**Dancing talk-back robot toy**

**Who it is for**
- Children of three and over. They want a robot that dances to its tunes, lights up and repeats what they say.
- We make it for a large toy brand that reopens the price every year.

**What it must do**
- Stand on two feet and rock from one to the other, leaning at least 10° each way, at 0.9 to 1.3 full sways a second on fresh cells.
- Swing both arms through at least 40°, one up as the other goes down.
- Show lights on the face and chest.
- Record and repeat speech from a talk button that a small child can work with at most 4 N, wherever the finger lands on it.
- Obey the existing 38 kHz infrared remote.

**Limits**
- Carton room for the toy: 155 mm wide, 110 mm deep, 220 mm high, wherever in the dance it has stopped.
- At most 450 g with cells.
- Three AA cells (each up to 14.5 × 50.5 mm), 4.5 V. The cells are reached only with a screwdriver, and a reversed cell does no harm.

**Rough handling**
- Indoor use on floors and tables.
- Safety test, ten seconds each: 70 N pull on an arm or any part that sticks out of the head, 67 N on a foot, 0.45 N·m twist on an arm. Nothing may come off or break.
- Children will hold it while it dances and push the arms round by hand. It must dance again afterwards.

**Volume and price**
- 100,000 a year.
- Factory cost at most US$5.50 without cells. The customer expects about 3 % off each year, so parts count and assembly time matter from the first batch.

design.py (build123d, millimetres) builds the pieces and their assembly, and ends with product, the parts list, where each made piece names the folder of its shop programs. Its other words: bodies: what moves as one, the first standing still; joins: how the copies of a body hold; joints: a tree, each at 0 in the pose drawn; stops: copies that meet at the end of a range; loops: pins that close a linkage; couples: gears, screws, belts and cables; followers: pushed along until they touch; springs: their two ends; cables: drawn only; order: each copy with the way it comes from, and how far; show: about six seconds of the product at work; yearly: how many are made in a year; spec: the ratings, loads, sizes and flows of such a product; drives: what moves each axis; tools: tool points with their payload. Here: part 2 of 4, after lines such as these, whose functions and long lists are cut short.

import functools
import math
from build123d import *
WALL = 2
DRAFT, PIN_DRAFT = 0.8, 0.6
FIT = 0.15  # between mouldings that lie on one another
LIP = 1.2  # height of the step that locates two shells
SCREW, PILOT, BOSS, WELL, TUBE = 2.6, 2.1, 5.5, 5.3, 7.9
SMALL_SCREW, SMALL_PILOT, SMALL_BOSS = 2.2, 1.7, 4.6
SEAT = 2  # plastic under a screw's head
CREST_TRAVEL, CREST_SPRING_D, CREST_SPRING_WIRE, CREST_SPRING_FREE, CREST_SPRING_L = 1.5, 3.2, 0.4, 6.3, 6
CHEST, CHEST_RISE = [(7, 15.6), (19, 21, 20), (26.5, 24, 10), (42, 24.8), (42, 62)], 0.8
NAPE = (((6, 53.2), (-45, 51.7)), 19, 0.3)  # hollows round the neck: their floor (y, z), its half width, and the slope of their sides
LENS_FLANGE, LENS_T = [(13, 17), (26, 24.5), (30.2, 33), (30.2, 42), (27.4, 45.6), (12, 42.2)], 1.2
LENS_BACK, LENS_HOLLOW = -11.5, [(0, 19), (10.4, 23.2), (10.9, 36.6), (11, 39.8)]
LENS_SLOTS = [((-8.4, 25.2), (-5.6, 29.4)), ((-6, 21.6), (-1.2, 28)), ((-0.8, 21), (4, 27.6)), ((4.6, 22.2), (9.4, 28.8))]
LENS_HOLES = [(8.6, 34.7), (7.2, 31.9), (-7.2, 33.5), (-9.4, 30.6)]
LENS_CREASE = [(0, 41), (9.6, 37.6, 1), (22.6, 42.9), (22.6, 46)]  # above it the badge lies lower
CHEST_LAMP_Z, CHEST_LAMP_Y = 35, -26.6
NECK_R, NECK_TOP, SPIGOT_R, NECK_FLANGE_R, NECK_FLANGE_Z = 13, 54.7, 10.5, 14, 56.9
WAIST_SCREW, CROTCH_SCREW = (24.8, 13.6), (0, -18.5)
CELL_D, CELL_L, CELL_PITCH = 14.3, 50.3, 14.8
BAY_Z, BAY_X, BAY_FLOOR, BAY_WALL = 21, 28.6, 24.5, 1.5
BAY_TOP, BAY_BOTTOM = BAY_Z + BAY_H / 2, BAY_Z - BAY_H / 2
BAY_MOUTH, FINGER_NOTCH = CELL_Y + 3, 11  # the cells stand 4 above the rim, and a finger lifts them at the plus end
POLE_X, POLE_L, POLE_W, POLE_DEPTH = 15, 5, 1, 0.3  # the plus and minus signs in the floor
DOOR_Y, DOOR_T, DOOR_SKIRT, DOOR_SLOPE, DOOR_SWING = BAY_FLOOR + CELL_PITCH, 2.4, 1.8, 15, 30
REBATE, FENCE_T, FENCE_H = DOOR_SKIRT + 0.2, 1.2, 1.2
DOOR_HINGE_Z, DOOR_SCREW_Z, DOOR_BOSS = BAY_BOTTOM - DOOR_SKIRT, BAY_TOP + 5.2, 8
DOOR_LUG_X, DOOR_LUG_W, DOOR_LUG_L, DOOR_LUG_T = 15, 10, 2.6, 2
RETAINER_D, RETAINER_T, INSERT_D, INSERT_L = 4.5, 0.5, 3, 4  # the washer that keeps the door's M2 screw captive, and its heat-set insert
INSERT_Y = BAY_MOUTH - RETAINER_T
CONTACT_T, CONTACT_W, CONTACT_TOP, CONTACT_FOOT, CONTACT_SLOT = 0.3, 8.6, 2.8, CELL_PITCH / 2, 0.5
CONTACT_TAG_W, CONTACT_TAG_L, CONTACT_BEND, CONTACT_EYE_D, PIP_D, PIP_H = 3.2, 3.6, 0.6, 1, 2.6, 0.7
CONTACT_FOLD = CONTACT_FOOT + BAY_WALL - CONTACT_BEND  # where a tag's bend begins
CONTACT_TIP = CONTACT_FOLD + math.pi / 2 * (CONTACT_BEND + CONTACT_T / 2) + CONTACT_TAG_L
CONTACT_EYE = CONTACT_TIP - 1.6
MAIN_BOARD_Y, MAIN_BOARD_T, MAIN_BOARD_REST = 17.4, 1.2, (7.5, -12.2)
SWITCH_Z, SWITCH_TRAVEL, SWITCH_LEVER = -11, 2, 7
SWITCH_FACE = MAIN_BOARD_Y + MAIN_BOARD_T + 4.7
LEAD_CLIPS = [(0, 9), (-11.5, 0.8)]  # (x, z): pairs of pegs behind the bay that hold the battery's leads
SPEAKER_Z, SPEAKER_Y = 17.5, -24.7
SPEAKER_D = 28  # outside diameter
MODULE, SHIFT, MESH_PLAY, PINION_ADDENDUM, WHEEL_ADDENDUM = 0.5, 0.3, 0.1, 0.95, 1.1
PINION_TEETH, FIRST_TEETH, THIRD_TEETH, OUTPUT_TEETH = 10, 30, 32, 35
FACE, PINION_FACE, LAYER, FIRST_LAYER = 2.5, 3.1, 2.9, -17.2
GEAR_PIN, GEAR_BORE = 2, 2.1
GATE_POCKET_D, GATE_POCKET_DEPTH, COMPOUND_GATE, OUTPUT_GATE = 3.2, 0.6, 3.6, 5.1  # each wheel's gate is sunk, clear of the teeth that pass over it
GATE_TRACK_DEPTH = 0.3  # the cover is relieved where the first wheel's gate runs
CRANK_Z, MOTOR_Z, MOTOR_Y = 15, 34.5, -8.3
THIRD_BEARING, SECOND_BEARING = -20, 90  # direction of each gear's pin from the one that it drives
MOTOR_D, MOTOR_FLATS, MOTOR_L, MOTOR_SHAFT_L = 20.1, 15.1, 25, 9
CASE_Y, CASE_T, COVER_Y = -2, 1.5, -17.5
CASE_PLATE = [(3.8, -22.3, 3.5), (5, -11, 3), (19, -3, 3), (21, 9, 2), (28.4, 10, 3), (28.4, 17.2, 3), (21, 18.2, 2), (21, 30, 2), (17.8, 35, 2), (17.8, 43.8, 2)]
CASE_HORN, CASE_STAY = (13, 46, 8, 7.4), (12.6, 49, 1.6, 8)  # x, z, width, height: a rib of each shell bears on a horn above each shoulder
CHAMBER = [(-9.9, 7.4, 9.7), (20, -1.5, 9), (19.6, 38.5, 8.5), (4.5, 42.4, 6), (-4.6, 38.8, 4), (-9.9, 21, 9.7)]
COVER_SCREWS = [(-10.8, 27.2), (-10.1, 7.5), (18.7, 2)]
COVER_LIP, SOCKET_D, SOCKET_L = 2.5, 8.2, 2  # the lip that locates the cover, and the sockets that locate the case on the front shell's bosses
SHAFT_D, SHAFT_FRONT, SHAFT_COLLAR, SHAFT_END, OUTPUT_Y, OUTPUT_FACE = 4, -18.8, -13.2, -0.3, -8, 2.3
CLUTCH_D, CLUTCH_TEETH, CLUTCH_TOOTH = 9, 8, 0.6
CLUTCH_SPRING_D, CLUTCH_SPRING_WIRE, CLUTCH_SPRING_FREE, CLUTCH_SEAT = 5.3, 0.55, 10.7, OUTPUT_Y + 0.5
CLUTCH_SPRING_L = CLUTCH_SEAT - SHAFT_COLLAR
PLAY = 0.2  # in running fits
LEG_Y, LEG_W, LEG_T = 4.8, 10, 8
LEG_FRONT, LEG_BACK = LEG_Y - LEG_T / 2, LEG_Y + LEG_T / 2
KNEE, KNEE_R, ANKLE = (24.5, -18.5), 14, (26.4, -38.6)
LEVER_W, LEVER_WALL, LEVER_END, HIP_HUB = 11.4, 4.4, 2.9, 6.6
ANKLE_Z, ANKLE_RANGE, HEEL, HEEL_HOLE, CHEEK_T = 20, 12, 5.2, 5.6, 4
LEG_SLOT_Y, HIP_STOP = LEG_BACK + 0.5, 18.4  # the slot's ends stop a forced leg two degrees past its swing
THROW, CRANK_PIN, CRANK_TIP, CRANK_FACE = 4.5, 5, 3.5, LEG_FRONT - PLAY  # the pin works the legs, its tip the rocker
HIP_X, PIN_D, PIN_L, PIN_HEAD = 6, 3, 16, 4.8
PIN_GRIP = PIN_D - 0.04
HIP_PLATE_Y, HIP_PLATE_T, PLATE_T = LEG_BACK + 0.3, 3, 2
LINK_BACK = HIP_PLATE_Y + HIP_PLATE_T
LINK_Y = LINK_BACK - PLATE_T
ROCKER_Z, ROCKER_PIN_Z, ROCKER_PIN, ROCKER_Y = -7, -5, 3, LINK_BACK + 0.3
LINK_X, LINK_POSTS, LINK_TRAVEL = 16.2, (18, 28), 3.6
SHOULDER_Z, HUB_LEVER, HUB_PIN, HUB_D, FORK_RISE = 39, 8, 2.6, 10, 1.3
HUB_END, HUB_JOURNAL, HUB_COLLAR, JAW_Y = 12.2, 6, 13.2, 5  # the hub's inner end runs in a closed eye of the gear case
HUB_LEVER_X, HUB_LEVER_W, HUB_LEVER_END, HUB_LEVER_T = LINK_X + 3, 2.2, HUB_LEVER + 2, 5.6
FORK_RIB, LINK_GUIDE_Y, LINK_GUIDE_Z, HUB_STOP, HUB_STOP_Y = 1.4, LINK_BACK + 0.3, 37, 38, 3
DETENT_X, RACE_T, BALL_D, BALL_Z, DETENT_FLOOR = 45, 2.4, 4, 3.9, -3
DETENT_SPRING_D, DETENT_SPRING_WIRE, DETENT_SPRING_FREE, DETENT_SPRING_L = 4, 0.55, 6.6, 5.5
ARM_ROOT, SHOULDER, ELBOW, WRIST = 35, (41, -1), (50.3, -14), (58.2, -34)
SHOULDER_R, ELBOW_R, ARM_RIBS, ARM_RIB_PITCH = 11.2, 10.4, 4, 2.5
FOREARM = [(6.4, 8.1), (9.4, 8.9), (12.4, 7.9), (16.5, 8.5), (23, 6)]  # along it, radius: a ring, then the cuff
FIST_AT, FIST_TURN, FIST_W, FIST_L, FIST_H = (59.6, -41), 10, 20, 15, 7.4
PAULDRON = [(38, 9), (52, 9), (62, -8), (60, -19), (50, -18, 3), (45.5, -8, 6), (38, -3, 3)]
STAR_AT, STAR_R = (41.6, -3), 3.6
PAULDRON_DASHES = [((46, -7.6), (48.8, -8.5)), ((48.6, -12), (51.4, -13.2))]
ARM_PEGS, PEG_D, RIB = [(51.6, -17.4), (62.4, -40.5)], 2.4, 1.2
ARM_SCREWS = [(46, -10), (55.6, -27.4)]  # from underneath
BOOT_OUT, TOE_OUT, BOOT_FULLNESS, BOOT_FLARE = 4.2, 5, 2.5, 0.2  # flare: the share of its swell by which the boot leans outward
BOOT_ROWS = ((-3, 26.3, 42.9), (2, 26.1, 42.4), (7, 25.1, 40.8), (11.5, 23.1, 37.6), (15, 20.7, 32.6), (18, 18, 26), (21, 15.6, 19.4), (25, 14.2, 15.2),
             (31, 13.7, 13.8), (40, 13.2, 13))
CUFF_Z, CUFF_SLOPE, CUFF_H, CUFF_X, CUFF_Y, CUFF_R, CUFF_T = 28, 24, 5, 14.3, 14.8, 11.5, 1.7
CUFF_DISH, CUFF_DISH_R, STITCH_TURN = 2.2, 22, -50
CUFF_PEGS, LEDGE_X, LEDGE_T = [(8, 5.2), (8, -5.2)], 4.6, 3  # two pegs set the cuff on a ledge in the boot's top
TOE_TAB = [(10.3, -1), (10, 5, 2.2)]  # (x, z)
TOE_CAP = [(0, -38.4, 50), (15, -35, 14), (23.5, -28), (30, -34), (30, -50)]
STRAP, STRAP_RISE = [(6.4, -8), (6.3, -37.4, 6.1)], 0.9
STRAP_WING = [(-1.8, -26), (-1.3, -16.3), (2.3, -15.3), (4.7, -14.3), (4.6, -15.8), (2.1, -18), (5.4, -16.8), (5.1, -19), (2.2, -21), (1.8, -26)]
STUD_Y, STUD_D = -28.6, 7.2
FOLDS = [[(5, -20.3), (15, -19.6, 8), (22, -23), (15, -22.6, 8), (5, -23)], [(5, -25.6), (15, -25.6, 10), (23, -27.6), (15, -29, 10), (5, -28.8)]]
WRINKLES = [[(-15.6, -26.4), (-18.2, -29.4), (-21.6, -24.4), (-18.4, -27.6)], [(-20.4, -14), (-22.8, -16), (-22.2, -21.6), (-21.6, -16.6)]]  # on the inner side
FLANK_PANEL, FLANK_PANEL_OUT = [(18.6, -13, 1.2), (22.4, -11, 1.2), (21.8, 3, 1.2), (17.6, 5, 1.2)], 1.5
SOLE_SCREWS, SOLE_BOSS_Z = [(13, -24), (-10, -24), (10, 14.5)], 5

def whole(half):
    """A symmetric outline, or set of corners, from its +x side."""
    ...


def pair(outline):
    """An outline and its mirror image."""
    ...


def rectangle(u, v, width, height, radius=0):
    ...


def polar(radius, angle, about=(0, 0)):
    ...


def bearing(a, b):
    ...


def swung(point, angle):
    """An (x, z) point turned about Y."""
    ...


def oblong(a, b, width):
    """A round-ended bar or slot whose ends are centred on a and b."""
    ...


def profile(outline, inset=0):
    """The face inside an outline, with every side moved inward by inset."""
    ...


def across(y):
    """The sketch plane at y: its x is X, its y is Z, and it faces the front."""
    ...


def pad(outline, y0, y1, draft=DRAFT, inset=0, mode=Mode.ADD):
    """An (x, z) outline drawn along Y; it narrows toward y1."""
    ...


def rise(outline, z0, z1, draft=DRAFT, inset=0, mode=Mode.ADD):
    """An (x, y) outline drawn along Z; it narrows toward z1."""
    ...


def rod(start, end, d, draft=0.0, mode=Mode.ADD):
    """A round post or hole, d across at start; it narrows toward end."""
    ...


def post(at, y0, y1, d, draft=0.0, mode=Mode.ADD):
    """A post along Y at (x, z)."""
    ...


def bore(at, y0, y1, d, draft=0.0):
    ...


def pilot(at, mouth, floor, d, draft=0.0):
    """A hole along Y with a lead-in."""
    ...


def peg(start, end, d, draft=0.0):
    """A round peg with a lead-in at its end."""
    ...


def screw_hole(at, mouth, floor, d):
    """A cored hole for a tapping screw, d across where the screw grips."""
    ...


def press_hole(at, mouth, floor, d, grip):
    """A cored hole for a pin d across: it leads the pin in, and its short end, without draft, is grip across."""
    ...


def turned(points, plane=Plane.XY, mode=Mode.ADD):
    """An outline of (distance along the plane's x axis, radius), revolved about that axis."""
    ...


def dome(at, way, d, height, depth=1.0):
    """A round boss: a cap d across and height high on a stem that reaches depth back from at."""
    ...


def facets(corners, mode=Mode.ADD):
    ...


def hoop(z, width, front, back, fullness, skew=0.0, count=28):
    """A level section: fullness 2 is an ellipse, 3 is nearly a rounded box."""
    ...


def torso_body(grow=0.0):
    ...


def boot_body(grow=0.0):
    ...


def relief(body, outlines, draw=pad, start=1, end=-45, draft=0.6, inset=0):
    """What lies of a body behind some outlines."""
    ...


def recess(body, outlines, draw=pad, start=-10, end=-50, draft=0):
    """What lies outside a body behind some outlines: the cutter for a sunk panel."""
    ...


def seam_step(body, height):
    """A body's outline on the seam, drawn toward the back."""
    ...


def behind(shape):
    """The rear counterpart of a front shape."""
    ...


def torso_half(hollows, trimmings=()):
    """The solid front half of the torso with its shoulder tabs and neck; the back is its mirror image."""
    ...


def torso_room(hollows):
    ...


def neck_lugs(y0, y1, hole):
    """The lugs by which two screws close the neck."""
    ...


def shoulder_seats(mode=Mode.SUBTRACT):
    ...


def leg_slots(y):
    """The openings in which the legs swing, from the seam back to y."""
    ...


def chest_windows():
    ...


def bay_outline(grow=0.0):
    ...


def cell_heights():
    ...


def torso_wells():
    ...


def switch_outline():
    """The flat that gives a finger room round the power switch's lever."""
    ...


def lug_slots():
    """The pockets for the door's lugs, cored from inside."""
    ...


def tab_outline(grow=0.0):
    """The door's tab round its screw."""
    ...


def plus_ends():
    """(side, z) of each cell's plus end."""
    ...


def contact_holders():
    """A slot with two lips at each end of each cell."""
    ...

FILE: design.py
def battery_bay():
    """The cutter for the bay, with the rebate for the door."""
    with BuildPart() as bay:
        pad(bay_outline(), BAY_FLOOR, BAY_MOUTH, -0.6)
        pad(bay_outline(REBATE), BAY_MOUTH, BAY_MOUTH + 5, -DOOR_SLOPE)
        pad(tab_outline(0.3), BAY_MOUTH, BAY_MOUTH + 5, -DRAFT)
        for z in cell_heights()[1:]:  # cradles between the cells
            z += CELL_PITCH / 2
            facets([(x, y, z + side * half) for x, y, half in ((18.5, BAY_FLOOR - 1, 3), (18, BAY_FLOOR + 3, 0.8), (-18.5, BAY_FLOOR - 1, 3), (-18, BAY_FLOOR + 3, 0.8))
                    for side in (1, -1)], Mode.SUBTRACT)
        add(contact_holders(), mode=Mode.SUBTRACT)
        for side, z in plus_ends():
            for x, width, height in ((side, POLE_L, POLE_W), (side, POLE_W, POLE_L), (-side, POLE_L, POLE_W)):
                pad(rectangle(x * POLE_X, z, width, height), BAY_FLOOR, BAY_FLOOR - POLE_DEPTH, 0)
            facets([(side * (BAY_X + out), BAY_MOUTH + up, z + way * (FINGER_NOTCH / 2 + up / 2))
                    for out, up in ((REBATE - 0.1, 0), (5, -3), (REBATE - 0.1, 2), (5, 2)) for way in (1, -1)])
    return bay.part


def make_rear_torso():
    floor, hood, screw = BAY_FLOOR - BAY_WALL, DOOR_HINGE_Z - 2.5, (0, DOOR_SCREW_Z)
    stop = SHOULDER_Z + swung((HUB_LEVER_END, HUB_LEVER_T / 2), -HUB_STOP)[1]
    with BuildPart() as box:
        pad(bay_outline(REBATE + FENCE_T), BAY_MOUTH + FENCE_H, 2, -0.6)
        for outline in pair(rectangle(DOOR_LUG_X, hood, DOOR_LUG_W + 3.8, 5.4, 1)):  # the door's lugs hook under these
            pad(outline, BAY_MOUTH + DOOR_LUG_T + FIT + WALL, 12, -DRAFT)
        pad(oblong(screw, (0, DOOR_SCREW_Z - 1.5), DOOR_BOSS), BAY_MOUTH, 18, -DRAFT)
    with BuildPart() as fittings:
        pad(bay_outline(BAY_WALL), floor, 42, -DRAFT)
        for at in torso_wells():
            post(at, 0, 30, TUBE + 0.04, -0.5)
        for way in (1, -1):  # these keep the motor in its pocket by its end cap, clear of its rear bearing and shaft
            pad(rectangle(0, MOTOR_Z + way * 6.1, 5.4, 1.4), MOTOR_Y + MOTOR_L + PLAY, floor, -1)
        for outline in pair(rectangle(*CASE_STAY)):
            pad(outline, 0.1, 28, -0.5)
        for x, y, z in ((LINK_X, LINK_GUIDE_Y, LINK_GUIDE_Z), (HUB_LEVER_X + HUB_LEVER_W / 2, HUB_STOP_Y, stop)):  # the links' guides and the hubs' stops
            for outline in pair(rectangle(x, (z + NECK_TOP) / 2, FORK_RIB, NECK_TOP - z)):
                pad(outline, y, BAY_FLOOR, -0.5)
        for x, z in LEAD_CLIPS:
            for way in (1, -1):
                post((x, z + way * 1.45), floor - 2.4, floor, 1.8, -1)
        pad(switch_outline(), SWITCH_FACE, 32, -1, -1.4)
    with BuildPart() as room:
        add(behind(torso_room([NAPE])))
        pad(bay_outline(0.4), 2, floor + 1)
        pad(rectangle(0, SWITCH_Z, 9.6, 5.2), SWITCH_FACE, 16, -1)
        add(fittings.part, mode=Mode.SUBTRACT)
    with BuildPart() as openings:
        for at in torso_wells():
            post(at, CASE_Y + SEAT, BAY_FLOOR + 0.5 if at[0] else 34, WELL, -0.5)
            post(at, CASE_Y - 1, CASE_Y + SEAT + 1, SCREW + 0.3)
        for z in cell_heights():  # for the contacts' tags
            for outline in pair(rectangle(BAY_X - 0.5, z, 1, CONTACT_TAG_W + 0.4)):
                pad(outline, floor - 1, BAY_FLOOR + 0.1, 0)
        post(screw, INSERT_Y, BAY_MOUTH + 1, RETAINER_D + 0.4, -2)
        post(screw, INSERT_Y, INSERT_Y - INSERT_L - 1, INSERT_D)  # takes an M2 x 4 heat-set insert
        post(screw, INSERT_Y - INSERT_L - 1, 17, 3.6, -0.6)
        pad(switch_outline(), SWITCH_FACE + WALL, 34, -1)
        pad(rectangle(0, SWITCH_Z, 3 + SWITCH_TRAVEL, 2.5), SWITCH_FACE - 1, SWITCH_FACE + WALL + 1, 0)
        pad(rectangle(0, SWITCH_Z, 4.2 + SWITCH_TRAVEL, 3.7), SWITCH_FACE, SWITCH_FACE + 0.7, 45)
    with BuildPart() as torso:
        add(behind(torso_half([NAPE])))
        add(box.part)
        with BuildPart(mode=Mode.SUBTRACT):
            add(seam_step(torso_body(-0.95), LIP + 0.2))
            pad(rectangle(0, 56.2, 90, 16), -1, 3, 0, mode=Mode.SUBTRACT)
            for at in torso_wells():
                bore(at, -1, 3, TUBE + 0.5)
        add(room.part, mode=Mode.SUBTRACT)
        for at in torso_wells():
            post(at, CASE_Y, 0, TUBE, -0.5)
        for cutter in (battery_bay(), openings.part, lug_slots(), leg_slots(LEG_SLOT_Y)):
            add(cutter, mode=Mode.SUBTRACT)
        neck_lugs(0, SEAT, SCREW + 0.3)
        shoulder_seats()
    return torso.part


def sound_openings():
    with BuildPart() as openings:
        for a, b in LENS_SLOTS:
            pad(oblong(a, b, 1.5), -27, -36, -1)
        for at in LENS_HOLES:
            post(at, -27, -36, 1.5, -1)
    return openings.part


def make_chest_lens():
    under, ring = -WALL - FIT, SPEAKER_D + 2.8
    with BuildPart() as flange:
        pad(whole(LENS_FLANGE), LENS_BACK, -36, 0.6, -0.1)
        post((0, SPEAKER_Z), LENS_BACK, -36, ring + 0.8, 0.6)
        add(torso_body(under), mode=Mode.INTERSECT)
    with BuildPart() as hollow:
        add(torso_body(under - LENS_T))
        add(relief(torso_body(-0.9), [whole(LENS_HOLLOW)], start=-24))
        with BuildPart(mode=Mode.SUBTRACT):  # the speaker's seat and the lamp's socket
            post((0, SPEAKER_Z), SPEAKER_Y + 2, -34, ring, -1)
            bore((0, SPEAKER_Z), SPEAKER_Y, -35, SPEAKER_D - 4, 1)
            post((0, CHEST_LAMP_Z), CHEST_LAMP_Y, -34, 5.6, -1)
    with BuildPart() as lens:
        add(flange.part)
        add(relief(torso_body(CHEST_RISE - 0.1), chest_windows(), start=LENS_BACK, draft=PIN_DRAFT, inset=FIT - 0.2))
        add(recess(torso_body(CHEST_RISE - 0.5), [whole(LENS_CREASE)]), mode=Mode.SUBTRACT)
        dome((0, -30.9, CHEST_LAMP_Z - 0.6), (0, -1, 0), 11, 1.9, 0.8)  # over the lamp
        add(hollow.part, mode=Mode.SUBTRACT)
        pilot((0, SPEAKER_Z), SPEAKER_Y + 2, SPEAKER_Y, SPEAKER_D + 0.2)
        pilot((0, CHEST_LAMP_Z), CHEST_LAMP_Y, CHEST_LAMP_Y - 4.5, 3.05)  # takes a 3 mm lamp
        add(sound_openings(), mode=Mode.SUBTRACT)
    return lens.part


def make_battery_door():
    back, tab, top, tip = DOOR_Y + DOOR_T, BAY_MOUTH + SEAT, BAY_MOUTH + DOOR_LUG_T, DOOR_HINGE_Z - DOOR_LUG_L
    lug = [(BAY_MOUTH, DOOR_HINGE_Z), (BAY_MOUTH, DOOR_HINGE_Z + 1), (top, DOOR_HINGE_Z + 1), (top, tip), (top - DOOR_LUG_T / 2, tip)]  # (y, z)
    with BuildPart() as hollow:
        pad(bay_outline(), BAY_MOUTH, DOOR_Y, DOOR_SLOPE)
        for z in cell_heights()[1:]:  # ribs between the cells
            pad(rectangle(0, z + CELL_PITCH / 2, 3 * BAY_X, 1.6), DOOR_Y, BAY_MOUTH + 0.5, 2, mode=Mode.SUBTRACT)
    with BuildPart() as door:
        pad(bay_outline(DOOR_SKIRT), BAY_MOUTH, back, DOOR_SLOPE)
        pad(tab_outline(), BAY_MOUTH, tab, 2)
        for side in (1, -1):  # gussets
            facets([(side * (3.6 + way * half), y, z) for way in (1, -1) for half, y, z in
                    ((0.9, tab - 0.5, BAY_TOP), (0.9, tab - 0.5, DOOR_SCREW_Z + 2.4), (0.8, back, BAY_TOP - 0.2))])
        for x in (DOOR_LUG_X, -DOOR_LUG_X):  # wedges, so that the door can swing
            extrude(Plane.YZ.offset(x) * profile(lug), DOOR_LUG_W / 2, both=True)
        add(hollow.part, mode=Mode.SUBTRACT)
        bore((0, DOOR_SCREW_Z), BAY_MOUTH, tab, 2.2)
        for k in range(3):  # finger grip
            pad(oblong((-7, BAY_TOP - 4 - 3 * k), (7, BAY_TOP - 4 - 3 * k), 1.2), back, back + 0.5, 10)
    return door.part


BRIDGE_PADS, END_PADS = (-CELL_PITCH / 2, CELL_PITCH / 2), (0,)  # where a contact meets cells


def contact_outline(pads):
    """A contact in the flat: a pad with a tag at each cell, and a strap between two."""
    half, tag, x = CONTACT_W / 2, CONTACT_TAG_W / 2, pads[-1]
    outer = [(tag, -CONTACT_TIP, 0.6), (tag, -CONTACT_FOOT, 0.2), (half, -CONTACT_FOOT, 0.6)]
    inner = [(x - half, 0, 0.6), *((x - u, v, radius) for u, v, radius in reversed(outer))] if x else []
    return whole([*inner, *((x + u, v, radius) for u, v, radius in outer), (x + half, CONTACT_TOP, 1)])


def flat_contact(pads):
    with BuildPart() as blank:
        extrude(profile(contact_outline(pads)), CONTACT_T, (0, 0, 1))
        for x in pads:  # a pip meets the cell's plus button, or centres the spring
            for z, mode in ((CONTACT_T, Mode.ADD), (0, Mode.SUBTRACT)):
                rod((x, 0, z), (x, 0, z + PIP_H), PIP_D + 2 * PIP_H, 45, mode)
        if pads == END_PADS:  # the eye for the lead
            with Locations((0, -CONTACT_EYE)):
                Hole(CONTACT_EYE_D / 2)
    return blank.part


def folded_contact(pads):
    """A contact as fitted, with its tags folded under the bay's floor."""
    blank, radius = flat_contact(pads), CONTACT_T + CONTACT_BEND
    hinge_line, leg = Axis((0, -CONTACT_FOLD, radius), (-1, 0, 0)), CONTACT_TIP - CONTACT_TAG_L
    with BuildPart() as contact:
        split(blank, across(-CONTACT_FOLD), Keep.BOTTOM, Mode.ADD)
        for x in pads:
            revolve(across(-CONTACT_FOLD) * profile(rectangle(x, CONTACT_T / 2, CONTACT_TAG_W, CONTACT_T)), hinge_line, 90)
        add((Pos(0, leg - CONTACT_FOLD, 0) * split(blank, across(-leg), mode=Mode.PRIVATE)).rotate(hinge_line, 90))
    return contact.part


def make_bridge_contact():
    return folded_contact(BRIDGE_PADS)


def make_end_contact():
    return folded_contact(END_PADS)


# ---------------------------------------------------------------- arms

def along(a, b):
    """The plane of the arm's seam with its x axis from a toward b."""
    return Plane(a, x_dir=Vector(b) - Vector(a), z_dir=(0, 0, 1))


def rounded_block(outline, height, radius):
    """A drafted block on the seam whose top edge is rounded."""
    with BuildPart() as block:
        rise(outline, -0.5, height, 1.5)
        fillet(block.faces().sort_by(Axis.Z)[-1].edges(), radius)
    return block.part


def upper_arm(grow):
    length = math.dist(SHOULDER, ELBOW)
    with BuildPart() as arm:
        with BuildSketch(along(SHOULDER, ELBOW)):
            with BuildLine():
                first = CenterArc((0, 0), SHOULDER_R + grow, 87, 93)
                last = CenterArc((length, 0), ELBOW_R + grow, 0, 87)
                Line(first @ 0, last @ 1)
                Line(first @ 1, last @ 0)
            make_face()
        revolve(axis=Axis(SHOULDER, Vector(ELBOW) - Vector(SHOULDER)))
    return arm.part


FIST = Pos(*FIST_AT) * Rot(0, 0, FIST_TURN)


def arm_fittings(upper):
    """The rib behind the hub's collar, the rib that is its second bearing, and the posts of screws and pegs."""
    with BuildPart() as fittings:
        rise(rectangle(ARM_ROOT + 4.8, 0, RIB, 26), 0, 11, -0.5)
        rise(rectangle(DETENT_X, 2, RACE_T, 20), 0, 11, -0.5)
        for x, y in ARM_SCREWS:
            rod((x, y, 0), (x, y, 12), BOSS if upper else TUBE, -0.6)
        for x, y in ARM_PEGS:
            rod((x, y, 0), (x, y, 12), 5 if upper else 3.6, -1)
    return fittings.part


def hub_seats(mode=Mode.SUBTRACT):
    rod((ARM_ROOT - 1, 0, 0), (DETENT_X + RACE_T / 2 + 0.3, 0, 0), HUB_D + PLAY, mode=mode)


def detent_notch():
    """The square V in the bearing rib in which the ball sits."""
    apex = BALL_Z + BALL_D / math.sqrt(2)
    with BuildPart() as notch:
        with BuildSketch(Plane.YZ.offset(DETENT_X)):
            Polygon((0, apex), (-3, apex - 3), (3, apex - 3), align=None)
        extrude(amount=RACE_T / 2 + 0.3, both=True)
    return notch.part


def arm_room(upper):
    with BuildPart() as room:
        if not upper:  # under the thumb
            add(FIST * rounded_block(rectangle(-4.8, -1.8, 7, 7, 2.6), FIST_H + 1.6, 2))
        add(upper_arm(-2.2))
        rod(ELBOW, polar(math.dist(ELBOW, WRIST) + 3, bearing(ELBOW, WRIST), ELBOW), 10.4)
        rod(ELBOW, polar(18.5, bearing(ELBOW, WRIST), ELBOW), 12.6)
        add(FIST * rounded_block(rectangle(0, -0.5, FIST_W - 4, FIST_L - 2.5, 3.4), FIST_H - WALL, 2.6))
        turned([(20, 0), (ARM_ROOT + 1.8, 0), (ARM_ROOT + 2.2, 20), (20, 20)], mode=Mode.SUBTRACT)
        add(arm_fittings(upper), mode=Mode.SUBTRACT)
    return room.part


@functools.cache
def arm_half(upper):
    """Half of the left arm, lying on its seam."""
    finger = FIST_W / 4
    with BuildPart() as ribs:  # grooves round the upper arm
        for k in range(ARM_RIBS):
            at = 3 + k * ARM_RIB_PITCH
            radius = SHOULDER_R - (SHOULDER_R - ELBOW_R) * at / math.dist(SHOULDER, ELBOW)
            turned([(at - 1.05, radius + 0.2), (at, radius - 0.35, 0.8), (at + 1.05, radius + 0.2)], along(SHOULDER, ELBOW))
    with BuildPart() as forearm:
        with BuildSketch(along(ELBOW, WRIST)):
            with BuildLine():
                ThreePointArc(*FOREARM[:3])
                ThreePointArc(*FOREARM[2:])
                Polyline(FOREARM[-1], (FOREARM[-1][0], 0), (0, 0), (0, ELBOW_R - 0.6), (FOREARM[0][0] - 1, ELBOW_R - 1.4), FOREARM[0])
            make_face()
        revolve(axis=Axis(ELBOW, Vector(WRIST) - Vector(ELBOW)))
    with BuildPart() as fist:
        add(rounded_block(rectangle(0, 0.5, FIST_W, FIST_L, 5.5), FIST_H, 4.2))
        for k in range(4):
            reach = FIST_L / 2 + (1.6, 2.4, 2, 1)[k]
            add(rounded_block(rectangle((k - 1.5) * (finger - 0.2), 3.5 - reach, finger + 0.9, 7, 2.8), FIST_H - (0.3, 0.2, 0.6, 1.4)[k], 2.3))
        if upper:  # the guard on the back of the hand
            add(rounded_block(whole([(8.6, -3.4, 2.6), (7, 6.4, 4)]), FIST_H + 1.2, 2))
        else:  # the thumb
            add(rounded_block([(-10.6, 5, 3.4), (-10.6, -7.4, 3.4), (1.5, -7.4, 3.2), (1.5, 1, 4), (-2.5, 5, 3.4)], FIST_H + 3.6, 2.8))
    with BuildPart() as arm:
        add(upper_arm(0))
        add(ribs.part, mode=Mode.SUBTRACT)
        add(forearm.part)
        add(FIST * fist.part)
        if upper:
            add(relief(upper_arm(0.5), [PAULDRON], rise, -1, 15, 1))
            star = [polar(STAR_R * (0.45 if k % 2 else 1), 36 * k - 70, STAR_AT) for k in range(10)]
            add(relief(upper_arm(1), [star, *(oblong(a, b, 1) for a, b in PAULDRON_DASHES)], rise, 2, 15, 0))
        turned([(20, 0), (ARM_ROOT, 0), (ARM_ROOT + 0.4, 20), (20, 20)], mode=Mode.SUBTRACT)
        split(bisect_by=Plane.XY)
        add(arm_room(upper), mode=Mode.SUBTRACT)
        hub_seats()
        add(detent_notch(), mode=Mode.SUBTRACT)
        for x, y in ARM_PEGS:
            if upper:
                rod((x, y, 0), (x, y, 5.2), PEG_D + 2 * FIT, PIN_DRAFT, Mode.SUBTRACT)
            else:
                peg((x, y, 0), (x, y, -3), PEG_D)
        for x, y in ARM_SCREWS:
            if upper:
                rod((x, y, 0), (x, y, 6.6), PILOT + 0.06, PIN_DRAFT, Mode.SUBTRACT)
                rod((x, y, 0), (x, y, 0.4), PILOT + 0.6, 45, Mode.SUBTRACT)
            else:
                rod((x, y, 0), (x, y, SEAT), SCREW + 0.3, mode=Mode.SUBTRACT)
                rod((x, y, SEAT), (x, y, 12), WELL, -0.6, Mode.SUBTRACT)
    return arm.part


def make_arm(side, upper):
    with BuildPart() as arm:
        add(arm_half(upper))
        if not upper:
            mirror(about=Plane.XY, mode=Mode.REPLACE)
        if side < 0:
            mirror(about=Plane.YZ, mode=Mode.REPLACE)
    return arm.part


def make_left_arm_top():
    return make_arm(1, True)


def make_left_arm_bottom():
    return make_arm(1, False)


def make_right_arm_top():
    return make_arm(-1, True)


def make_right_arm_bottom():
    return make_arm(-1, False)


def make_shoulder_hub():
    lever, journal, shaft, end = HUB_LEVER_X, HUB_JOURNAL / 2, HUB_D / 2, DETENT_X + BALL_D / 2 + 1.3
    collars = [corner for x in (29.2, ARM_ROOT + 2.2) for corner in ((x, shaft), (x + 0.1, HUB_COLLAR / 2), (x + 1.6, HUB_COLLAR / 2), (x + 1.7, shaft))]  # in torso and arm
    with BuildPart() as hub:
        turned([(HUB_END, 0), (HUB_END, journal - 0.5), (HUB_END + 0.5, journal), (lever + 1, journal), (lever + 2.4, journal + 0.3), (lever + 6, shaft),
                *collars, (end - 1.7, shaft), (end, shaft - 1.7), (end, 0)])
        for way in (1, -1):
            rise(rectangle(lever + HUB_LEVER_W / 2, (HUB_LEVER_END - 1) / 2, HUB_LEVER_W, HUB_LEVER_END + 1, 0.5), 0, way * HUB_LEVER_T / 2, 1)
            for start, stop, width in ((HUB_END + 2.6, lever + 0.4, 1.6), (lever + 4.4, 27.6, 2.2), (32.4, ARM_ROOT + 0.6, 2.2), (39.6, 40.6, 2.2)):  # coring
                rise(oblong((start, 0), (stop, 0), width), 0, way * HUB_D, -0.6, mode=Mode.SUBTRACT)
        peg((lever + 1, HUB_LEVER, 0), (LINK_X - 2.2, HUB_LEVER, 0), HUB_PIN)
        rod((DETENT_X, 0, DETENT_FLOOR), (DETENT_X, 0, shaft), BALL_D + FIT, -0.5, Mode.SUBTRACT)  # for the detent's spring and ball
    return hub.part


# ---------------------------------------------------------------- legs and boots

def slotted_lever(pivot, pin, neck, wall, end):
    """The outlines of a lever from a pivot to the crank shaft: its neck, its head, and the slot in which the crank pin runs."""
    way, reach = bearing(pivot, (0, CRANK_Z)), math.dist(pivot, (0, CRANK_Z))
    near, far = (polar(reach + k * (THROW + 0.2), way) for k in (-1, 1))
    return oblong((0, 0), near, neck), oblong(polar(wall - end, way, near), polar(end - wall, way, far), pin + PLAY + 2 * wall), oblong(near, far, pin + PLAY)


LEG_LEVER = slotted_lever((HIP_X, 0), CRANK_PIN, LEVER_W, LEVER_WALL, LEVER_END)


def strut(width, depth, radius, short):
    """A bar from hip to ankle, round in front and flat behind; it stops short of both."""
    start, end = polar(short, bearing((0, 0), KNEE)), polar(short, bearing(ANKLE, KNEE), ANKLE)
    with BuildPart() as bar:
        with BuildLine(across(LEG_BACK)) as path:
            FilletPolyline(start, KNEE, end, radius=KNEE_R)
        section_plane = Plane((start[0], LEG_BACK, start[1]), x_dir=(0, -1, 0), z_dir=(KNEE[0], 0, KNEE[1]))
        sweep(section_plane * profile([(0, -width / 2), (depth, -width / 2 + 0.15, radius), (depth, width / 2 - 0.15, radius), (0, width / 2)]), path.wire())
    return bar.part


def lever_faces(side):
    """The two legs' levers lie one behind the other on the crank pin."""
    return sorted(LEG_Y + side * y for y in (PLAY, LEG_T / 2))


def make_leg(side):
    (neck, head, slot), (front, back) = LEG_LEVER, lever_faces(side)
    toe, slope = HEEL / math.cos(math.radians(ANKLE_RANGE)), math.tan(math.radians(ANKLE_RANGE))
    with BuildPart() as leg:
        add(strut(LEG_W, LEG_T, 3.6, 0))
        add(strut(LEG_W - 6, LEG_T - 3, 1.2, 6), mode=Mode.SUBTRACT)
        foot = [(1.1, 1.1 * slope - toe), (5.4, 5.4 * slope - toe, 0.6), (5.4, 3.6, 2)]  # its two faces end the ankle's tilt
        pad([(ANKLE[0] + p[0], ANKLE[1] + p[1], *p[2:]) for p in whole(foot)], LEG_BACK, LEG_FRONT, 0.6)
        for outline in (neck, head):
            pad(outline, back, front, 0.6)
        pad(slot, back, front, -0.6, mode=Mode.SUBTRACT)
        post((0, 0), LEG_Y + side, LEG_Y - side * LEG_T / 2, HIP_HUB, DRAFT)  # slim where the other leg's lever passes
        for at in ((0, 0), ANKLE):
            pilot(at, LEG_BACK, LEG_FRONT, PIN_D + 0.15)
        if side < 0:
            mirror(about=Plane.YZ, mode=Mode.REPLACE)
    return leg.part


def make_left_leg():
    return make_leg(1)


def make_right_leg():
    return make_leg(-1)


CUFF_PLANE = Plane((0, 0, CUFF_Z), x_dir=(polar(1, CUFF_SLOPE)[0], 0, polar(1, CUFF_SLOPE)[1]), z_dir=(-polar(1, CUFF_SLOPE)[1], 0, polar(1, CUFF_SLOPE)[0]))
BOOT_ON_ANKLE = Pos(BOOT_OUT, 0, -ANKLE_Z) * Rot(0, 0, TOE_OUT)  # the left boot, whose toe turns out
ANKLE_IN_BOOT = BOOT_ON_ANKLE.inverse()
BOOT_RIM = 0.4  # the upper ends this far above the floor
BOOT_BEVEL = 1  # round the lower edges of upper and sole, so that a sliding boot rides over carpet
ANKLE_PIN_Y = LEG_T / 2 + PLAY + CHEEK_T  # where its head bears


def ankle_point(y):
    return (ANKLE_IN_BOOT * Pos(0, y, 0)).position


def handed(shape, side):
    with BuildPart() as piece:
        add(shape)
        if side < 0:
            mirror(about=Plane.YZ, mode=Mode.REPLACE)
    return piece.part


def shod(shape, side):
    """A part of the left boot, set about the ankle of either foot."""
    return handed(BOOT_ON_ANKLE * shape, side)


def upturned(rim, inset):
    """What a bevel of 45 degrees leaves of a boot; at the height rim it lies inset within the boot's outline."""
    _, width, toe = BOOT_ROWS[1]
    skew = BOOT_FLARE * (width - BOOT_ROWS[-1][1])
    levels = [(z, z - rim - inset) for z in (-1, 50)]
    return Solid.make_loft([hoop(z, width + out, toe + out, width + out, BOOT_FULLNESS, skew) for z, out in levels])


def toe_notch():
    with BuildPart() as notch:
        pad(whole(TOE_TAB), -36, -50, 0)
    return notch.part

@functools.cache
def boot_upper():
    with BuildPart() as room:
        add(boot_body(-WALL))
        with BuildPart(mode=Mode.SUBTRACT):
            for x, y in SOLE_SCREWS:
                rod((x, y, SOLE_BOSS_Z), (x, y, 30), BOSS, -0.6)
                rod((x, y, SOLE_BOSS_Z), (x, y, 13), PILOT + 0.06, PIN_DRAFT, Mode.SUBTRACT)
                rod((x, y, SOLE_BOSS_Z), (x, y, SOLE_BOSS_Z + 0.4), PILOT + 0.6, 45, Mode.SUBTRACT)
        with BuildPart(mode=Mode.SUBTRACT):  # the ledge for the cuff
            rise(rectangle(LEDGE_X + 10, 0, 20, 40), 40, 20, 1)
            split(bisect_by=CUFF_PLANE.offset(-LEDGE_T * polar(1, CUFF_SLOPE)[0]))
            for x, y in CUFF_PEGS:
                rod((x, y, 20), (x, y, 40), PEG_D + 0.1, mode=Mode.SUBTRACT)
    with BuildPart() as boot:
        add(boot_body())
        add(relief(boot_body(0.35), [whole(TOE_CAP)], rise, -2, 20, 0.6))
        add(relief(Pos(0, 0, 0.6) * boot_body(), [o for fold in FOLDS for o in pair(fold)], rise, 4, 30, 0))
        add(relief(Pos(0, 0, 1.2) * boot_body(), WRINKLES, rise, 4, 30, 0))
        add(relief(boot_body(STRAP_RISE), [whole(STRAP)], rise, 5, 38, 0.6))
        add(relief(boot_body(2 * STRAP_RISE), [STRAP_WING], rise, 12, 30, 0))
        dome((0, STUD_Y - 0.4, 17.7), (0, -0.41, 0.91), STUD_D, 1.7, 0.7)
        add(recess(boot_body(-0.6), [[(x + FLANK_PANEL_OUT, y, r) for x, y, r in panel] for panel in pair(FLANK_PANEL)], rise, 4, 30), mode=Mode.SUBTRACT)
        split(bisect_by=Plane.XY.offset(BOOT_RIM))
        add(upturned(BOOT_RIM, BOOT_BEVEL), mode=Mode.INTERSECT)
        split(bisect_by=CUFF_PLANE, keep=Keep.BOTTOM)
        add(room.part, mode=Mode.SUBTRACT)
        add(toe_notch(), mode=Mode.SUBTRACT)
        rod(ankle_point(9), ankle_point(30), HEEL_HOLE, -0.6, Mode.SUBTRACT)  # the ankle pin goes in here
    return boot.part


def make_left_boot():
    return shod(boot_upper(), 1)


def make_right_boot():
    return shod(boot_upper(), -1)


@functools.cache
def sole():
    cheek, floor = LEG_T / 2 + PLAY, 1 - ANKLE_Z
    with BuildPart() as bracket:  # about the ankle
        for way in (1, -1):
            facets([(u * half, way * y, z) for u in (1, -1) for half, z, inner, outer in ((7.4, floor, -0.18, 0.18), (5.2, 2, 0.02, -0.02), (2.8, 5, 0.06, -0.06))
                    for y in (cheek + inner, cheek + CHEEK_T + outer)])
        for x, y in SOLE_SCREWS:  # gussets from the cheeks to the screws
            foot = (BOOT_ON_ANKLE * Pos(x, y, 0)).position
            root = Vector(math.copysign(3.4, foot.X), math.copysign(cheek + CHEEK_T - 1, foot.Y), foot.Z)
            reach = (foot - root).normalized()
            ends = ((root, floor, 0.95), (root, -HEEL - 1, 0.8), (foot - reach * (TUBE / 2 - 0.4), floor, 0.95), (foot - reach * (TUBE / 2 - 0.4), SOLE_BOSS_Z - ANKLE_Z - 0.4, 0.9))
            facets([(at.X - way * half * reach.Y, at.Y + way * half * reach.X, z) for at, z, half in ends for way in (1, -1)])
        rise(rectangle(0, 0, 11, 2), -HEEL, floor, -0.6)  # the leg's foot stops on this
        rise(rectangle(0, 0, 1.6, 2 * cheek + 1), -HEEL - 1, floor, -0.6)
        pilot((0, 0), ANKLE_PIN_Y + 0.05, 0, PIN_D + 0.1)
        bore((0, 0), 0, -ANKLE_PIN_Y - 1, PIN_GRIP)
    with BuildPart() as plate:
        add(boot_body(-WALL - FIT))
        rise(rectangle(0, 0, 90, 120), 0, WALL, 0, mode=Mode.INTERSECT)
        add(upturned(0, WALL + FIT + BOOT_BEVEL), mode=Mode.INTERSECT)
        add(relief(boot_body(0.35), [whole(TOE_TAB)], pad, -38.4, -50, 0, 0.25))
        split(bisect_by=Plane.XY)
        add(upturned(BOOT_RIM, BOOT_BEVEL), mode=Mode.INTERSECT)  # the toe's tab, flush with the upper
        add(ANKLE_IN_BOOT * bracket.part)
        for x, y in SOLE_SCREWS:
            rod((x, y, 1), (x, y, SOLE_BOSS_Z), TUBE + 0.2, 1)
            rod((x, y, 0), (x, y, SOLE_BOSS_Z - SEAT), WELL + 0.2, 1, Mode.SUBTRACT)
            rod((x, y, 0), (x, y, SOLE_BOSS_Z), SCREW + 0.3, mode=Mode.SUBTRACT)
    return plate.part


def make_left_sole():
    return shod(sole(), 1)


def make_right_sole():
    return shod(sole(), -1)


CUFF = rectangle(0, 0, 2 * CUFF_X, 2 * CUFF_Y, CUFF_R)
CUFF_TOP = CUFF_PLANE.offset(CUFF_H * polar(1, CUFF_SLOPE)[0])
STITCH_AT = polar(CUFF_R - 0.2, STITCH_TURN, (CUFF_X - CUFF_R, CUFF_R - CUFF_Y))
STITCH = Location((*STITCH_AT, CUFF_Z + STITCH_AT[0] * math.tan(math.radians(CUFF_SLOPE)) + CUFF_H / 2), (0, 0, STITCH_TURN))


def cuff_dish(grow=0.0):
    """The cutter for the hollow in front of the leg."""
    return Pos(CUFF_TOP.from_local_coords((2, -3.4, CUFF_DISH_R - CUFF_DISH))) * Rot(90, 0, 0) * Solid.make_sphere(CUFF_DISH_R + grow)


def stitch_bar(reach, low, high):
    """The slanting bar of the cross stitch on a cuff."""
    facets([(STITCH * Pos(x, y, y / 3 + z)).position for x in (-0.9, reach) for y in (-2.7, 2.7) for z in (low, high)])


@functools.cache
def cuff():
    with BuildPart() as hollow:
        rise(CUFF, 15, 45, DRAFT, CUFF_T - 0.2)
        split(bisect_by=CUFF_TOP.offset(-CUFF_T), keep=Keep.BOTTOM)
        add(cuff_dish(CUFF_T), mode=Mode.SUBTRACT)
    with BuildPart() as pegs:
        for x, y in CUFF_PEGS:
            rim = CUFF_Z + x * math.tan(math.radians(CUFF_SLOPE))
            peg((x, y, rim + CUFF_H), (x, y, rim - LEDGE_T - 0.4), PEG_D + 0.1, 0.5)
        split(bisect_by=CUFF_TOP.offset(-CUFF_T / 2), keep=Keep.BOTTOM)
        add(cuff_dish(CUFF_T / 2), mode=Mode.SUBTRACT)
    with BuildPart() as band:
        rise(CUFF, 15, 45, DRAFT, -0.2)
        split(bisect_by=CUFF_TOP, keep=Keep.BOTTOM)
        fillet(band.faces().sort_by(Axis.Z)[-1].edges(), 1.3)
        with Locations(STITCH):
            Box(2, 1.7, CUFF_H + 1.6)
        stitch_bar(0.9, -0.85, 0.85)
        split(bisect_by=CUFF_PLANE)
        add([cuff_dish(), hollow.part], mode=Mode.SUBTRACT)
        add(ANKLE_IN_BOOT * rise(rectangle(-0.6, 0, 14.6, LEG_T + 1.6, 2), -5, 25, 0, mode=Mode.PRIVATE), mode=Mode.SUBTRACT)  # centred on the leg
        add(pegs.part)
    return band.part


def make_left_cuff():
    return shod(cuff(), 1)


def make_right_cuff():
    return shod(cuff(), -1)


# ---------------------------------------------------------------- gearbox and linkage

def centres(teeth):
    return MODULE * (PINION_TEETH + teeth) / 2 + MESH_PLAY


CRANK_AT, MOTOR_AT = (0, CRANK_Z), (0, MOTOR_Z)
THIRD_AT = polar(centres(OUTPUT_TEETH), THIRD_BEARING, CRANK_AT)
SECOND_AT = polar(centres(THIRD_TEETH), SECOND_BEARING, THIRD_AT)
FIRST_AT = polar(centres(FIRST_TEETH), bearing(SECOND_AT, MOTOR_AT) - math.degrees(math.acos(math.dist(SECOND_AT, MOTOR_AT) / 2 / centres(FIRST_TEETH))), SECOND_AT)
GEARS = [(at, FIRST_LAYER + k * LAYER) for k, at in enumerate((FIRST_AT, SECOND_AT, THIRD_AT))]  # axis, and front face of the wheel
GEAR_PINS = (10, 18, 18)  # ISO 2338, lengths; they are pressed into the case to the floor of their holes
GEAR_PIN_Y = COVER_Y - 1.5
RATIO = FIRST_TEETH ** 2 * THIRD_TEETH * OUTPUT_TEETH / PINION_TEETH ** 4


def teeth(count, shift, addendum):
    """The outline of a 20 degree involute gear, with a tooth on +x."""
    pitch, pressure = MODULE * count / 2, math.radians(20)
    base, root, tip = pitch * math.cos(pressure), pitch - MODULE * (1.25 - shift), pitch + MODULE * (addendum + shift)

    def half(radius):
        angle = math.acos(min(base / radius, 1))
        return math.degrees((math.pi / 2 + 2 * shift * math.tan(pressure) - 0.03) / count + math.tan(pressure) - pressure - math.tan(angle) + angle)

    foot, edges = max(base, root + 0.05), []
    for k in range(count):
        middle = 360 * k / count
        up, down = ([polar(r, middle + way * half(r)) for r in (root, foot, (foot + tip) / 2, tip)] for way in (-1, 1))
        edges += [Edge.make_line(*up[:2]), Edge.make_three_point_arc(*up[1:]), Edge.make_line(up[3], down[3]), Edge.make_three_point_arc(*down[:0:-1]),
                  Edge.make_line(down[1], down[0]), Edge.make_line(down[0], polar(root, middle + 360 / count - half(root)))]
    return Face(Wire(edges))


def axial_bore(d, z0, z1):
    rod((0, 0, z0), (0, 0, z1), d, mode=Mode.SUBTRACT)
    rod((0, 0, z0), (0, 0, z0 + 0.2), d + 0.3, 45, Mode.SUBTRACT)


def gate_pocket(x):
    rod((x, 0, 0), (x, 0, -GATE_POCKET_DEPTH), GATE_POCKET_D, 10, Mode.SUBTRACT)


def make_motor_pinion():
    with BuildPart() as pinion:
        extrude(teeth(PINION_TEETH, SHIFT, PINION_ADDENDUM), 2.8, (0, 0, -1))
        axial_bore(GEAR_PIN - 0.04, -2.8, 0)  # pressed on the 130 motor's 2 mm shaft until flush with its end, and captive under the cover
    return pinion.part


def compound_gear(count):
    with BuildPart() as gear:
        extrude(teeth(count, -SHIFT, WHEEL_ADDENDUM), FACE, (0, 0, -1))
        extrude(Plane.XY.offset(-FACE) * teeth(PINION_TEETH, SHIFT, PINION_ADDENDUM), PINION_FACE, (0, 0, -1))
        axial_bore(GEAR_BORE, -FACE - PINION_FACE, 0)
        gate_pocket(COMPOUND_GATE)
    return gear.part


def make_compound_gear_30():
    return compound_gear(FIRST_TEETH)


def make_compound_gear_32():
    return compound_gear(THIRD_TEETH)


def clutch_teeth(z, way, turn):
    """Face teeth with flanks of 45 degrees, which ride over one another under overload."""
    for k in range(CLUTCH_TEETH):
        corners = []
        for radius in (CLUTCH_D / 2 - 2, CLUTCH_D / 2 - 0.2):
            mean = radius * math.tan(math.pi / CLUTCH_TEETH / 2) - 0.02
            corners += [(radius, side * (mean - slope * CLUTCH_TOOTH / 2), z + way * lift) for side in (1, -1) for slope, lift in ((-1, 0), (1, CLUTCH_TOOTH))]
        with Locations(Rot(0, 0, 360 * (k + turn) / CLUTCH_TEETH)):
            facets(corners)


def make_output_gear():
    with BuildPart() as gear:
        extrude(teeth(OUTPUT_TEETH, -SHIFT, WHEEL_ADDENDUM), OUTPUT_FACE, (0, 0, -1))
        clutch_teeth(-OUTPUT_FACE, -1, 0)
        axial_bore(SHAFT_D + 0.1, -OUTPUT_FACE, 0)
        rod((0, 0, OUTPUT_Y - CLUTCH_SEAT), (0, 0, 0), CLUTCH_SPRING_D + PLAY, -10, Mode.SUBTRACT)  # centres the spring
        gate_pocket(OUTPUT_GATE)
    return gear.part


CLUTCH_Y = OUTPUT_Y + OUTPUT_FACE + CLUTCH_TOOTH


def shaft_outline():
    """(z, radius) from the crank shaft's rear end, where a knurl takes the crank."""
    collar, length, r, rim = SHAFT_END - SHAFT_COLLAR, SHAFT_END - SHAFT_FRONT, SHAFT_D / 2, CLUTCH_SPRING_D / 2
    return [(0, 0), (0, r - 0.3), (0.3, r), (collar, r, 0.1), (collar, rim, 0.2), (collar + 1, rim, 0.2), (collar + 1, r, 0.2), (length - 0.3, r), (length, r - 0.3), (length, 0)]


def make_crank_shaft():
    with BuildPart() as shaft:
        turned(shaft_outline(), Plane.ZY)
    return shaft.part


def make_crank():
    """Its hub runs in the gear case and carries the clutch's teeth; the shaft is pressed in to the floor of its bore."""
    web, hub, step, tip = CRANK_FACE - CASE_Y - PLAY, CRANK_FACE - CLUTCH_Y, CRANK_FACE - HIP_PLATE_Y, CRANK_FACE - (ROCKER_Y + PLATE_T + 0.5)
    rim, journal, pin = THROW + CRANK_PIN / 2 + 0.7, CLUTCH_D / 2, CRANK_PIN / 2
    with BuildPart() as crank:
        turned([(0, 0), (0, rim), (web, rim - 0.1), (web, journal + 0.02, 0.4), (hub, journal - 0.06), (hub, 0)], Plane.ZY)
        turned([(1, 0), (1, pin + 0.5), (0, pin + 0.5), (0, pin + 0.04, 0.4), (step, pin - 0.1), (step - 1.2, CRANK_TIP / 2 + 0.06, 1), (tip + 0.5, CRANK_TIP / 2 - 0.04),
                (tip, CRANK_TIP / 2 - 0.5), (tip, 0)], Plane((0, THROW, 0), x_dir=(0, 0, 1), z_dir=(1, 0, 0)))
        clutch_teeth(hub, 1, 0.5)
        rod((0, 0, hub), (0, 0, CRANK_FACE - SHAFT_END), SHAFT_D - 0.06, mode=Mode.SUBTRACT)
        rod((0, 0, hub), (0, 0, hub - 0.3), SHAFT_D + 0.4, 45, Mode.SUBTRACT)
    return crank.part


def pin_outline():
    """(z, radius) of a pivot pin; the head bears on z = 0 and the tip is knurled."""
    return [(-PIN_L, 0), (-PIN_L, PIN_D / 2 - 0.3), (0.3 - PIN_L, PIN_D / 2), (0, PIN_D / 2, 0.1), (0, PIN_HEAD / 2, 0.2), (0.8, PIN_HEAD / 2, 0.2), (0.8, 0)]


def make_pivot_pin():
    with BuildPart() as pin:
        turned(pin_outline(), Plane.ZY)
    return pin.part


HIP_PIN_Y, HIP_RIB_Y = LINK_BACK - 0.85, -8.4
LINK_STUD, ROCKER_STUD, ROCKER_POST = 4.4, 5, 5.3


def motor_outline():
    return rectangle(0, MOTOR_Z, MOTOR_D + 0.2, MOTOR_FLATS + 0.1, 4.4)


def shoulder_eye(side, end=22):
    """The bore in which a shoulder hub's inner end runs, with its lead-in."""
    mouth, radius = CASE_PLATE[-1][0], (HUB_JOURNAL + PLAY) / 2
    with BuildPart() as eye:
        turned([(HUB_END - 0.4, 0), (HUB_END - 0.4, radius), (mouth - 0.3, radius), (mouth, radius + 0.3), (end, radius + 0.3), (end, 0)],
               Plane((0, 0, SHOULDER_Z), x_dir=(side, 0, 0), z_dir=(0, 1, 0)))
    return eye.part


def make_gear_case():
    front, floor = CASE_Y - CASE_T, FIRST_LAYER + LAYER + FACE + 0.5
    bearing_y, eye_x = OUTPUT_Y + OUTPUT_FACE + PLAY, CASE_PLATE[-1][0]
    with BuildPart() as case:
        pad(whole(CASE_PLATE), CASE_Y, front, 0)
        pad(CHAMBER, front, COVER_Y, 0.6, -1.6)
        pad(CHAMBER, COVER_Y, front, 0.6, -0.1, Mode.SUBTRACT)
        for at in COVER_SCREWS:
            post(at, front, COVER_Y, SMALL_BOSS + 0.3, 0.6)
            screw_hole(at, COVER_Y, front - 0.5, SMALL_PILOT)
        pad(motor_outline(), front, floor, 0.6, -1.4)  # motor pocket
        pad(motor_outline(), CASE_Y, CRANK_FACE - 0.1, 0.6, -1.4)
        for outline in pair(rectangle(eye_x - 5, SHOULDER_Z, 10, 2 * (CASE_PLATE[-1][1] - SHOULDER_Z), 2)):  # the shoulder hubs' eyes
            pad(outline, CASE_Y, JAW_Y - 0.3, 0.6)
            pad(outline, front, -JAW_Y, 0.6)
        for outline in pair(rectangle(*CASE_HORN, 1.5)):
            pad(outline, front, 0)
        post(FIRST_AT, front, floor, 4.6, 0.6)
        pad(motor_outline(), MOTOR_Y, JAW_Y, -0.5, mode=Mode.SUBTRACT)
        bore(MOTOR_AT, MOTOR_Y, floor, 6.2)
        for (at, face), length in zip(GEARS, GEAR_PINS):
            shoulder = face + FACE + PINION_FACE + PLAY
            if shoulder > floor + 1:
                post(at, front, shoulder, 4.2, 0.6)
                post(at, CASE_Y, GEAR_PIN_Y + length + 1.2, 4.6, 0.6)
            press_hole(at, shoulder if shoulder > floor + 1 else floor, GEAR_PIN_Y + length, GEAR_PIN, GEAR_PIN - 0.02)
        post(CRANK_AT, front, bearing_y, CLUTCH_D + 3.8, DRAFT)
        pilot(CRANK_AT, CASE_Y, bearing_y, CLUTCH_D + PLAY)
        for side in (1, -1):
            add(shoulder_eye(side), mode=Mode.SUBTRACT)
            hip = (side * HIP_X, 0)
            post(hip, front, HIP_RIB_Y, HIP_HUB, DRAFT)
            for end in ((side * HIP_X, 2.8 - side * 1.6), (side * 2.8, CROTCH_SCREW[1] + 3.2)):  # ribs tie it to the chamber and to the lowest screw
                pad(oblong(hip, end, WALL), front, HIP_RIB_Y)
            post(hip, CASE_Y, LEG_FRONT - PLAY, HIP_HUB, DRAFT)
            press_hole(hip, LEG_FRONT - PLAY, HIP_PIN_Y - PIN_L - 0.1, PIN_D, PIN_GRIP)  # grips the knurl
            for z, end, depth in zip(LINK_POSTS, (MAIN_BOARD_Y, LINK_BACK + PLAY), (7, 10.2)):  # the arm link slides on two studs; the lower one also carries the board
                at = (side * LINK_X, z)
                post(at, LINK_Y - 0.1, CASE_Y, LINK_STUD + 1.4, -0.5)
                post(at, LINK_Y - 0.1, end, LINK_STUD + 0.04, 0.5)
                screw_hole(at, end, end - depth, SMALL_PILOT)
                bore(at, front, end - depth - 1.5, 2.8, PIN_DRAFT)  # coring
        peg((0, CASE_Y, ROCKER_Z), (0, LINK_Y, ROCKER_Z), ROCKER_POST + 0.2, 0.5)
        for outline in (rectangle(0, ROCKER_Z - 3.6, 2.2, 4), rectangle(0, ROCKER_Z - 5.2, 9, 2.2)):  # these brace it, and bear the hip plate
            pad(outline, CASE_Y, HIP_PLATE_Y, 0.5)
        screw_hole((0, ROCKER_Z), LINK_Y, CASE_Y + 0.5, SMALL_PILOT)
        for at in torso_wells():
            post(at, CASE_Y, front, SOCKET_D)
            post(at, front, front - SOCKET_L, SOCKET_D, DRAFT)
            pilot(at, front - SOCKET_L, front, BOSS + PLAY)
            pilot(at, CASE_Y, front, SCREW + 0.3)
    return case.part


def make_gear_cover():
    front, bearing_y = COVER_Y - CASE_T, SHAFT_COLLAR - 2.2
    with BuildPart() as lip:  # it stops short of the first gear
        pad(CHAMBER, COVER_Y, COVER_Y + COVER_LIP, 6, 0.05)
        pad(CHAMBER, COVER_Y, COVER_Y + COVER_LIP, -1, 1.5, Mode.SUBTRACT)
        pad(rectangle(0, 40, 60, 32), COVER_Y, COVER_Y + COVER_LIP, -1, mode=Mode.SUBTRACT)
    with BuildPart() as track:
        post(GEARS[0][0], COVER_Y, COVER_Y - GATE_TRACK_DEPTH, 2 * COMPOUND_GATE + GATE_POCKET_D, 10)
        bore(GEARS[0][0], COVER_Y, COVER_Y - GATE_TRACK_DEPTH, 2 * COMPOUND_GATE - GATE_POCKET_D, -10)
    with BuildPart() as cover:
        pad(CHAMBER, COVER_Y, front, 0, -1.45)
        add(lip.part)
        add(track.part, mode=Mode.SUBTRACT)
        for at in COVER_SCREWS:
            post(at, COVER_Y, front, SMALL_BOSS + 0.4)
            bore(at, COVER_Y, front, SMALL_SCREW + 0.2)
        for at, face in GEARS:
            post(at, COVER_Y, face - 0.1, 3.8, 0.6)
            post(at, front, GEAR_PIN_Y - 1.2, 4.4)
            pilot(at, face - 0.1, GEAR_PIN_Y - PLAY, GEAR_PIN + 0.06)
        post(CRANK_AT, COVER_Y, bearing_y, SHAFT_D + 3.6, DRAFT)
        pilot(CRANK_AT, bearing_y, front, SHAFT_D + 0.1)
        bore(MOTOR_AT, COVER_Y, front, 3)
        for angle in (85, 205, 340):  # these hold the speaker's rim
            at = polar(SPEAKER_D / 2 - 1.3, angle, (0, SPEAKER_Z))
            post(at, front, SPEAKER_Y + 1.15, 2, 1)
    return cover.part


def make_hip_plate():
    stud_end = ROCKER_Y + PLATE_T + PLAY
    with BuildPart() as plate:
        pad(whole([(HIP_X + 4.4, MAIN_BOARD_REST[1] - 1.8, 2), (HIP_X + 4.4, 4.4, 4)]), HIP_PLATE_Y, LINK_BACK, 0.6)
        post((0, ROCKER_Z), LINK_BACK, ROCKER_Y - 0.1, 7.6)
        post((0, ROCKER_Z), LINK_BACK, stud_end, ROCKER_STUD)
        bore((0, ROCKER_Z), HIP_PLATE_Y, stud_end, SMALL_SCREW + 0.2)
        bore((0, ROCKER_Z), HIP_PLATE_Y, LINK_Y, ROCKER_POST + FIT)  # sits on the case's post
        for at in whole([MAIN_BOARD_REST]):  # these bear the board under the power switch
            post(at, LINK_BACK, MAIN_BOARD_Y, 2.6, 1)
        for side in (1, -1):
            pilot((side * HIP_X, 0), HIP_PIN_Y, HIP_PLATE_Y, PIN_D + 0.05)
            bore((side * HIP_X, 0), HIP_PIN_Y, LINK_BACK, PIN_HEAD + 0.3)
    return plate.part


def make_rocker():
    """About its pivot."""
    back, rise_z = ROCKER_Y + PLATE_T, ROCKER_PIN_Z - ROCKER_Z
    neck, head, slot = slotted_lever((0, ROCKER_Z), CRANK_TIP, 5.4, 1.8, 1.8)
    with BuildPart() as rocker:
        post((0, 0), ROCKER_Y, back, 9)
        for outline in (neck, head):
            pad(outline, ROCKER_Y, back, 0)
        pad(slot, ROCKER_Y, back, 0, mode=Mode.SUBTRACT)
        for side in (1, -1):
            pad(oblong((0, 0), (side * LINK_X, rise_z), 5), ROCKER_Y, back, 0)
            peg((side * LINK_X, ROCKER_Y, rise_z), (side * LINK_X, LINK_Y - 0.2, rise_z), ROCKER_PIN)
        pilot((0, 0), ROCKER_Y, back, ROCKER_STUD + PLAY)
    return rocker.part


def make_arm_link():
    """About the line of its slide, at the middle of its stroke."""
    fork, gap, jaw = SHOULDER_Z + FORK_RISE, HUB_PIN + PLAY, 1.9
    low, high = (0, LINK_POSTS[0] - LINK_TRAVEL), (0, LINK_POSTS[1] + LINK_TRAVEL)
    eye = (-1, ROCKER_PIN_Z), (1, ROCKER_PIN_Z)
    with BuildPart() as link:
        pad(rectangle(0, (fork + gap / 2 + jaw + ROCKER_PIN_Z) / 2, 4.4, fork + gap / 2 + jaw - ROCKER_PIN_Z), LINK_Y, LINK_BACK, 0)
        pad(oblong(low, high, LINK_STUD + 3.8), LINK_Y, LINK_BACK, 0)
        pad(oblong(low, high, LINK_STUD + PLAY + 0.05), LINK_Y, LINK_BACK, 0, mode=Mode.SUBTRACT)
        pad(oblong(*eye, ROCKER_PIN + 3.4), LINK_Y, LINK_BACK, 0)
        pad(oblong(*eye, ROCKER_PIN + PLAY), LINK_Y, LINK_BACK, 0, mode=Mode.SUBTRACT)
        for way in (1, -1):  # the jaws for the shoulder hub's pin
            outline = rectangle(0, fork + way * (gap + jaw) / 2, 4.4, jaw)
            pad(outline, LINK_Y, JAW_Y + 0.4, 0.5)
            pad(outline, JAW_Y + 0.4, JAW_Y, 40, 0.04)
    return link.part


def coil(outer, wire, length):
    """A compression spring as fitted."""
    with BuildPart() as spring:
        Cylinder(outer / 2, length, align=(Align.CENTER, Align.CENTER, Align.MIN))
        Hole(outer / 2 - wire)
    return spring.part


def make_clutch_spring():
    return coil(CLUTCH_SPRING_D, CLUTCH_SPRING_WIRE, CLUTCH_SPRING_L)


def make_detent_spring():
    return coil(DETENT_SPRING_D, DETENT_SPRING_WIRE, DETENT_SPRING_L)


def make_crest_spring():
    return coil(CREST_SPRING_D, CREST_SPRING_WIRE, CREST_SPRING_L)
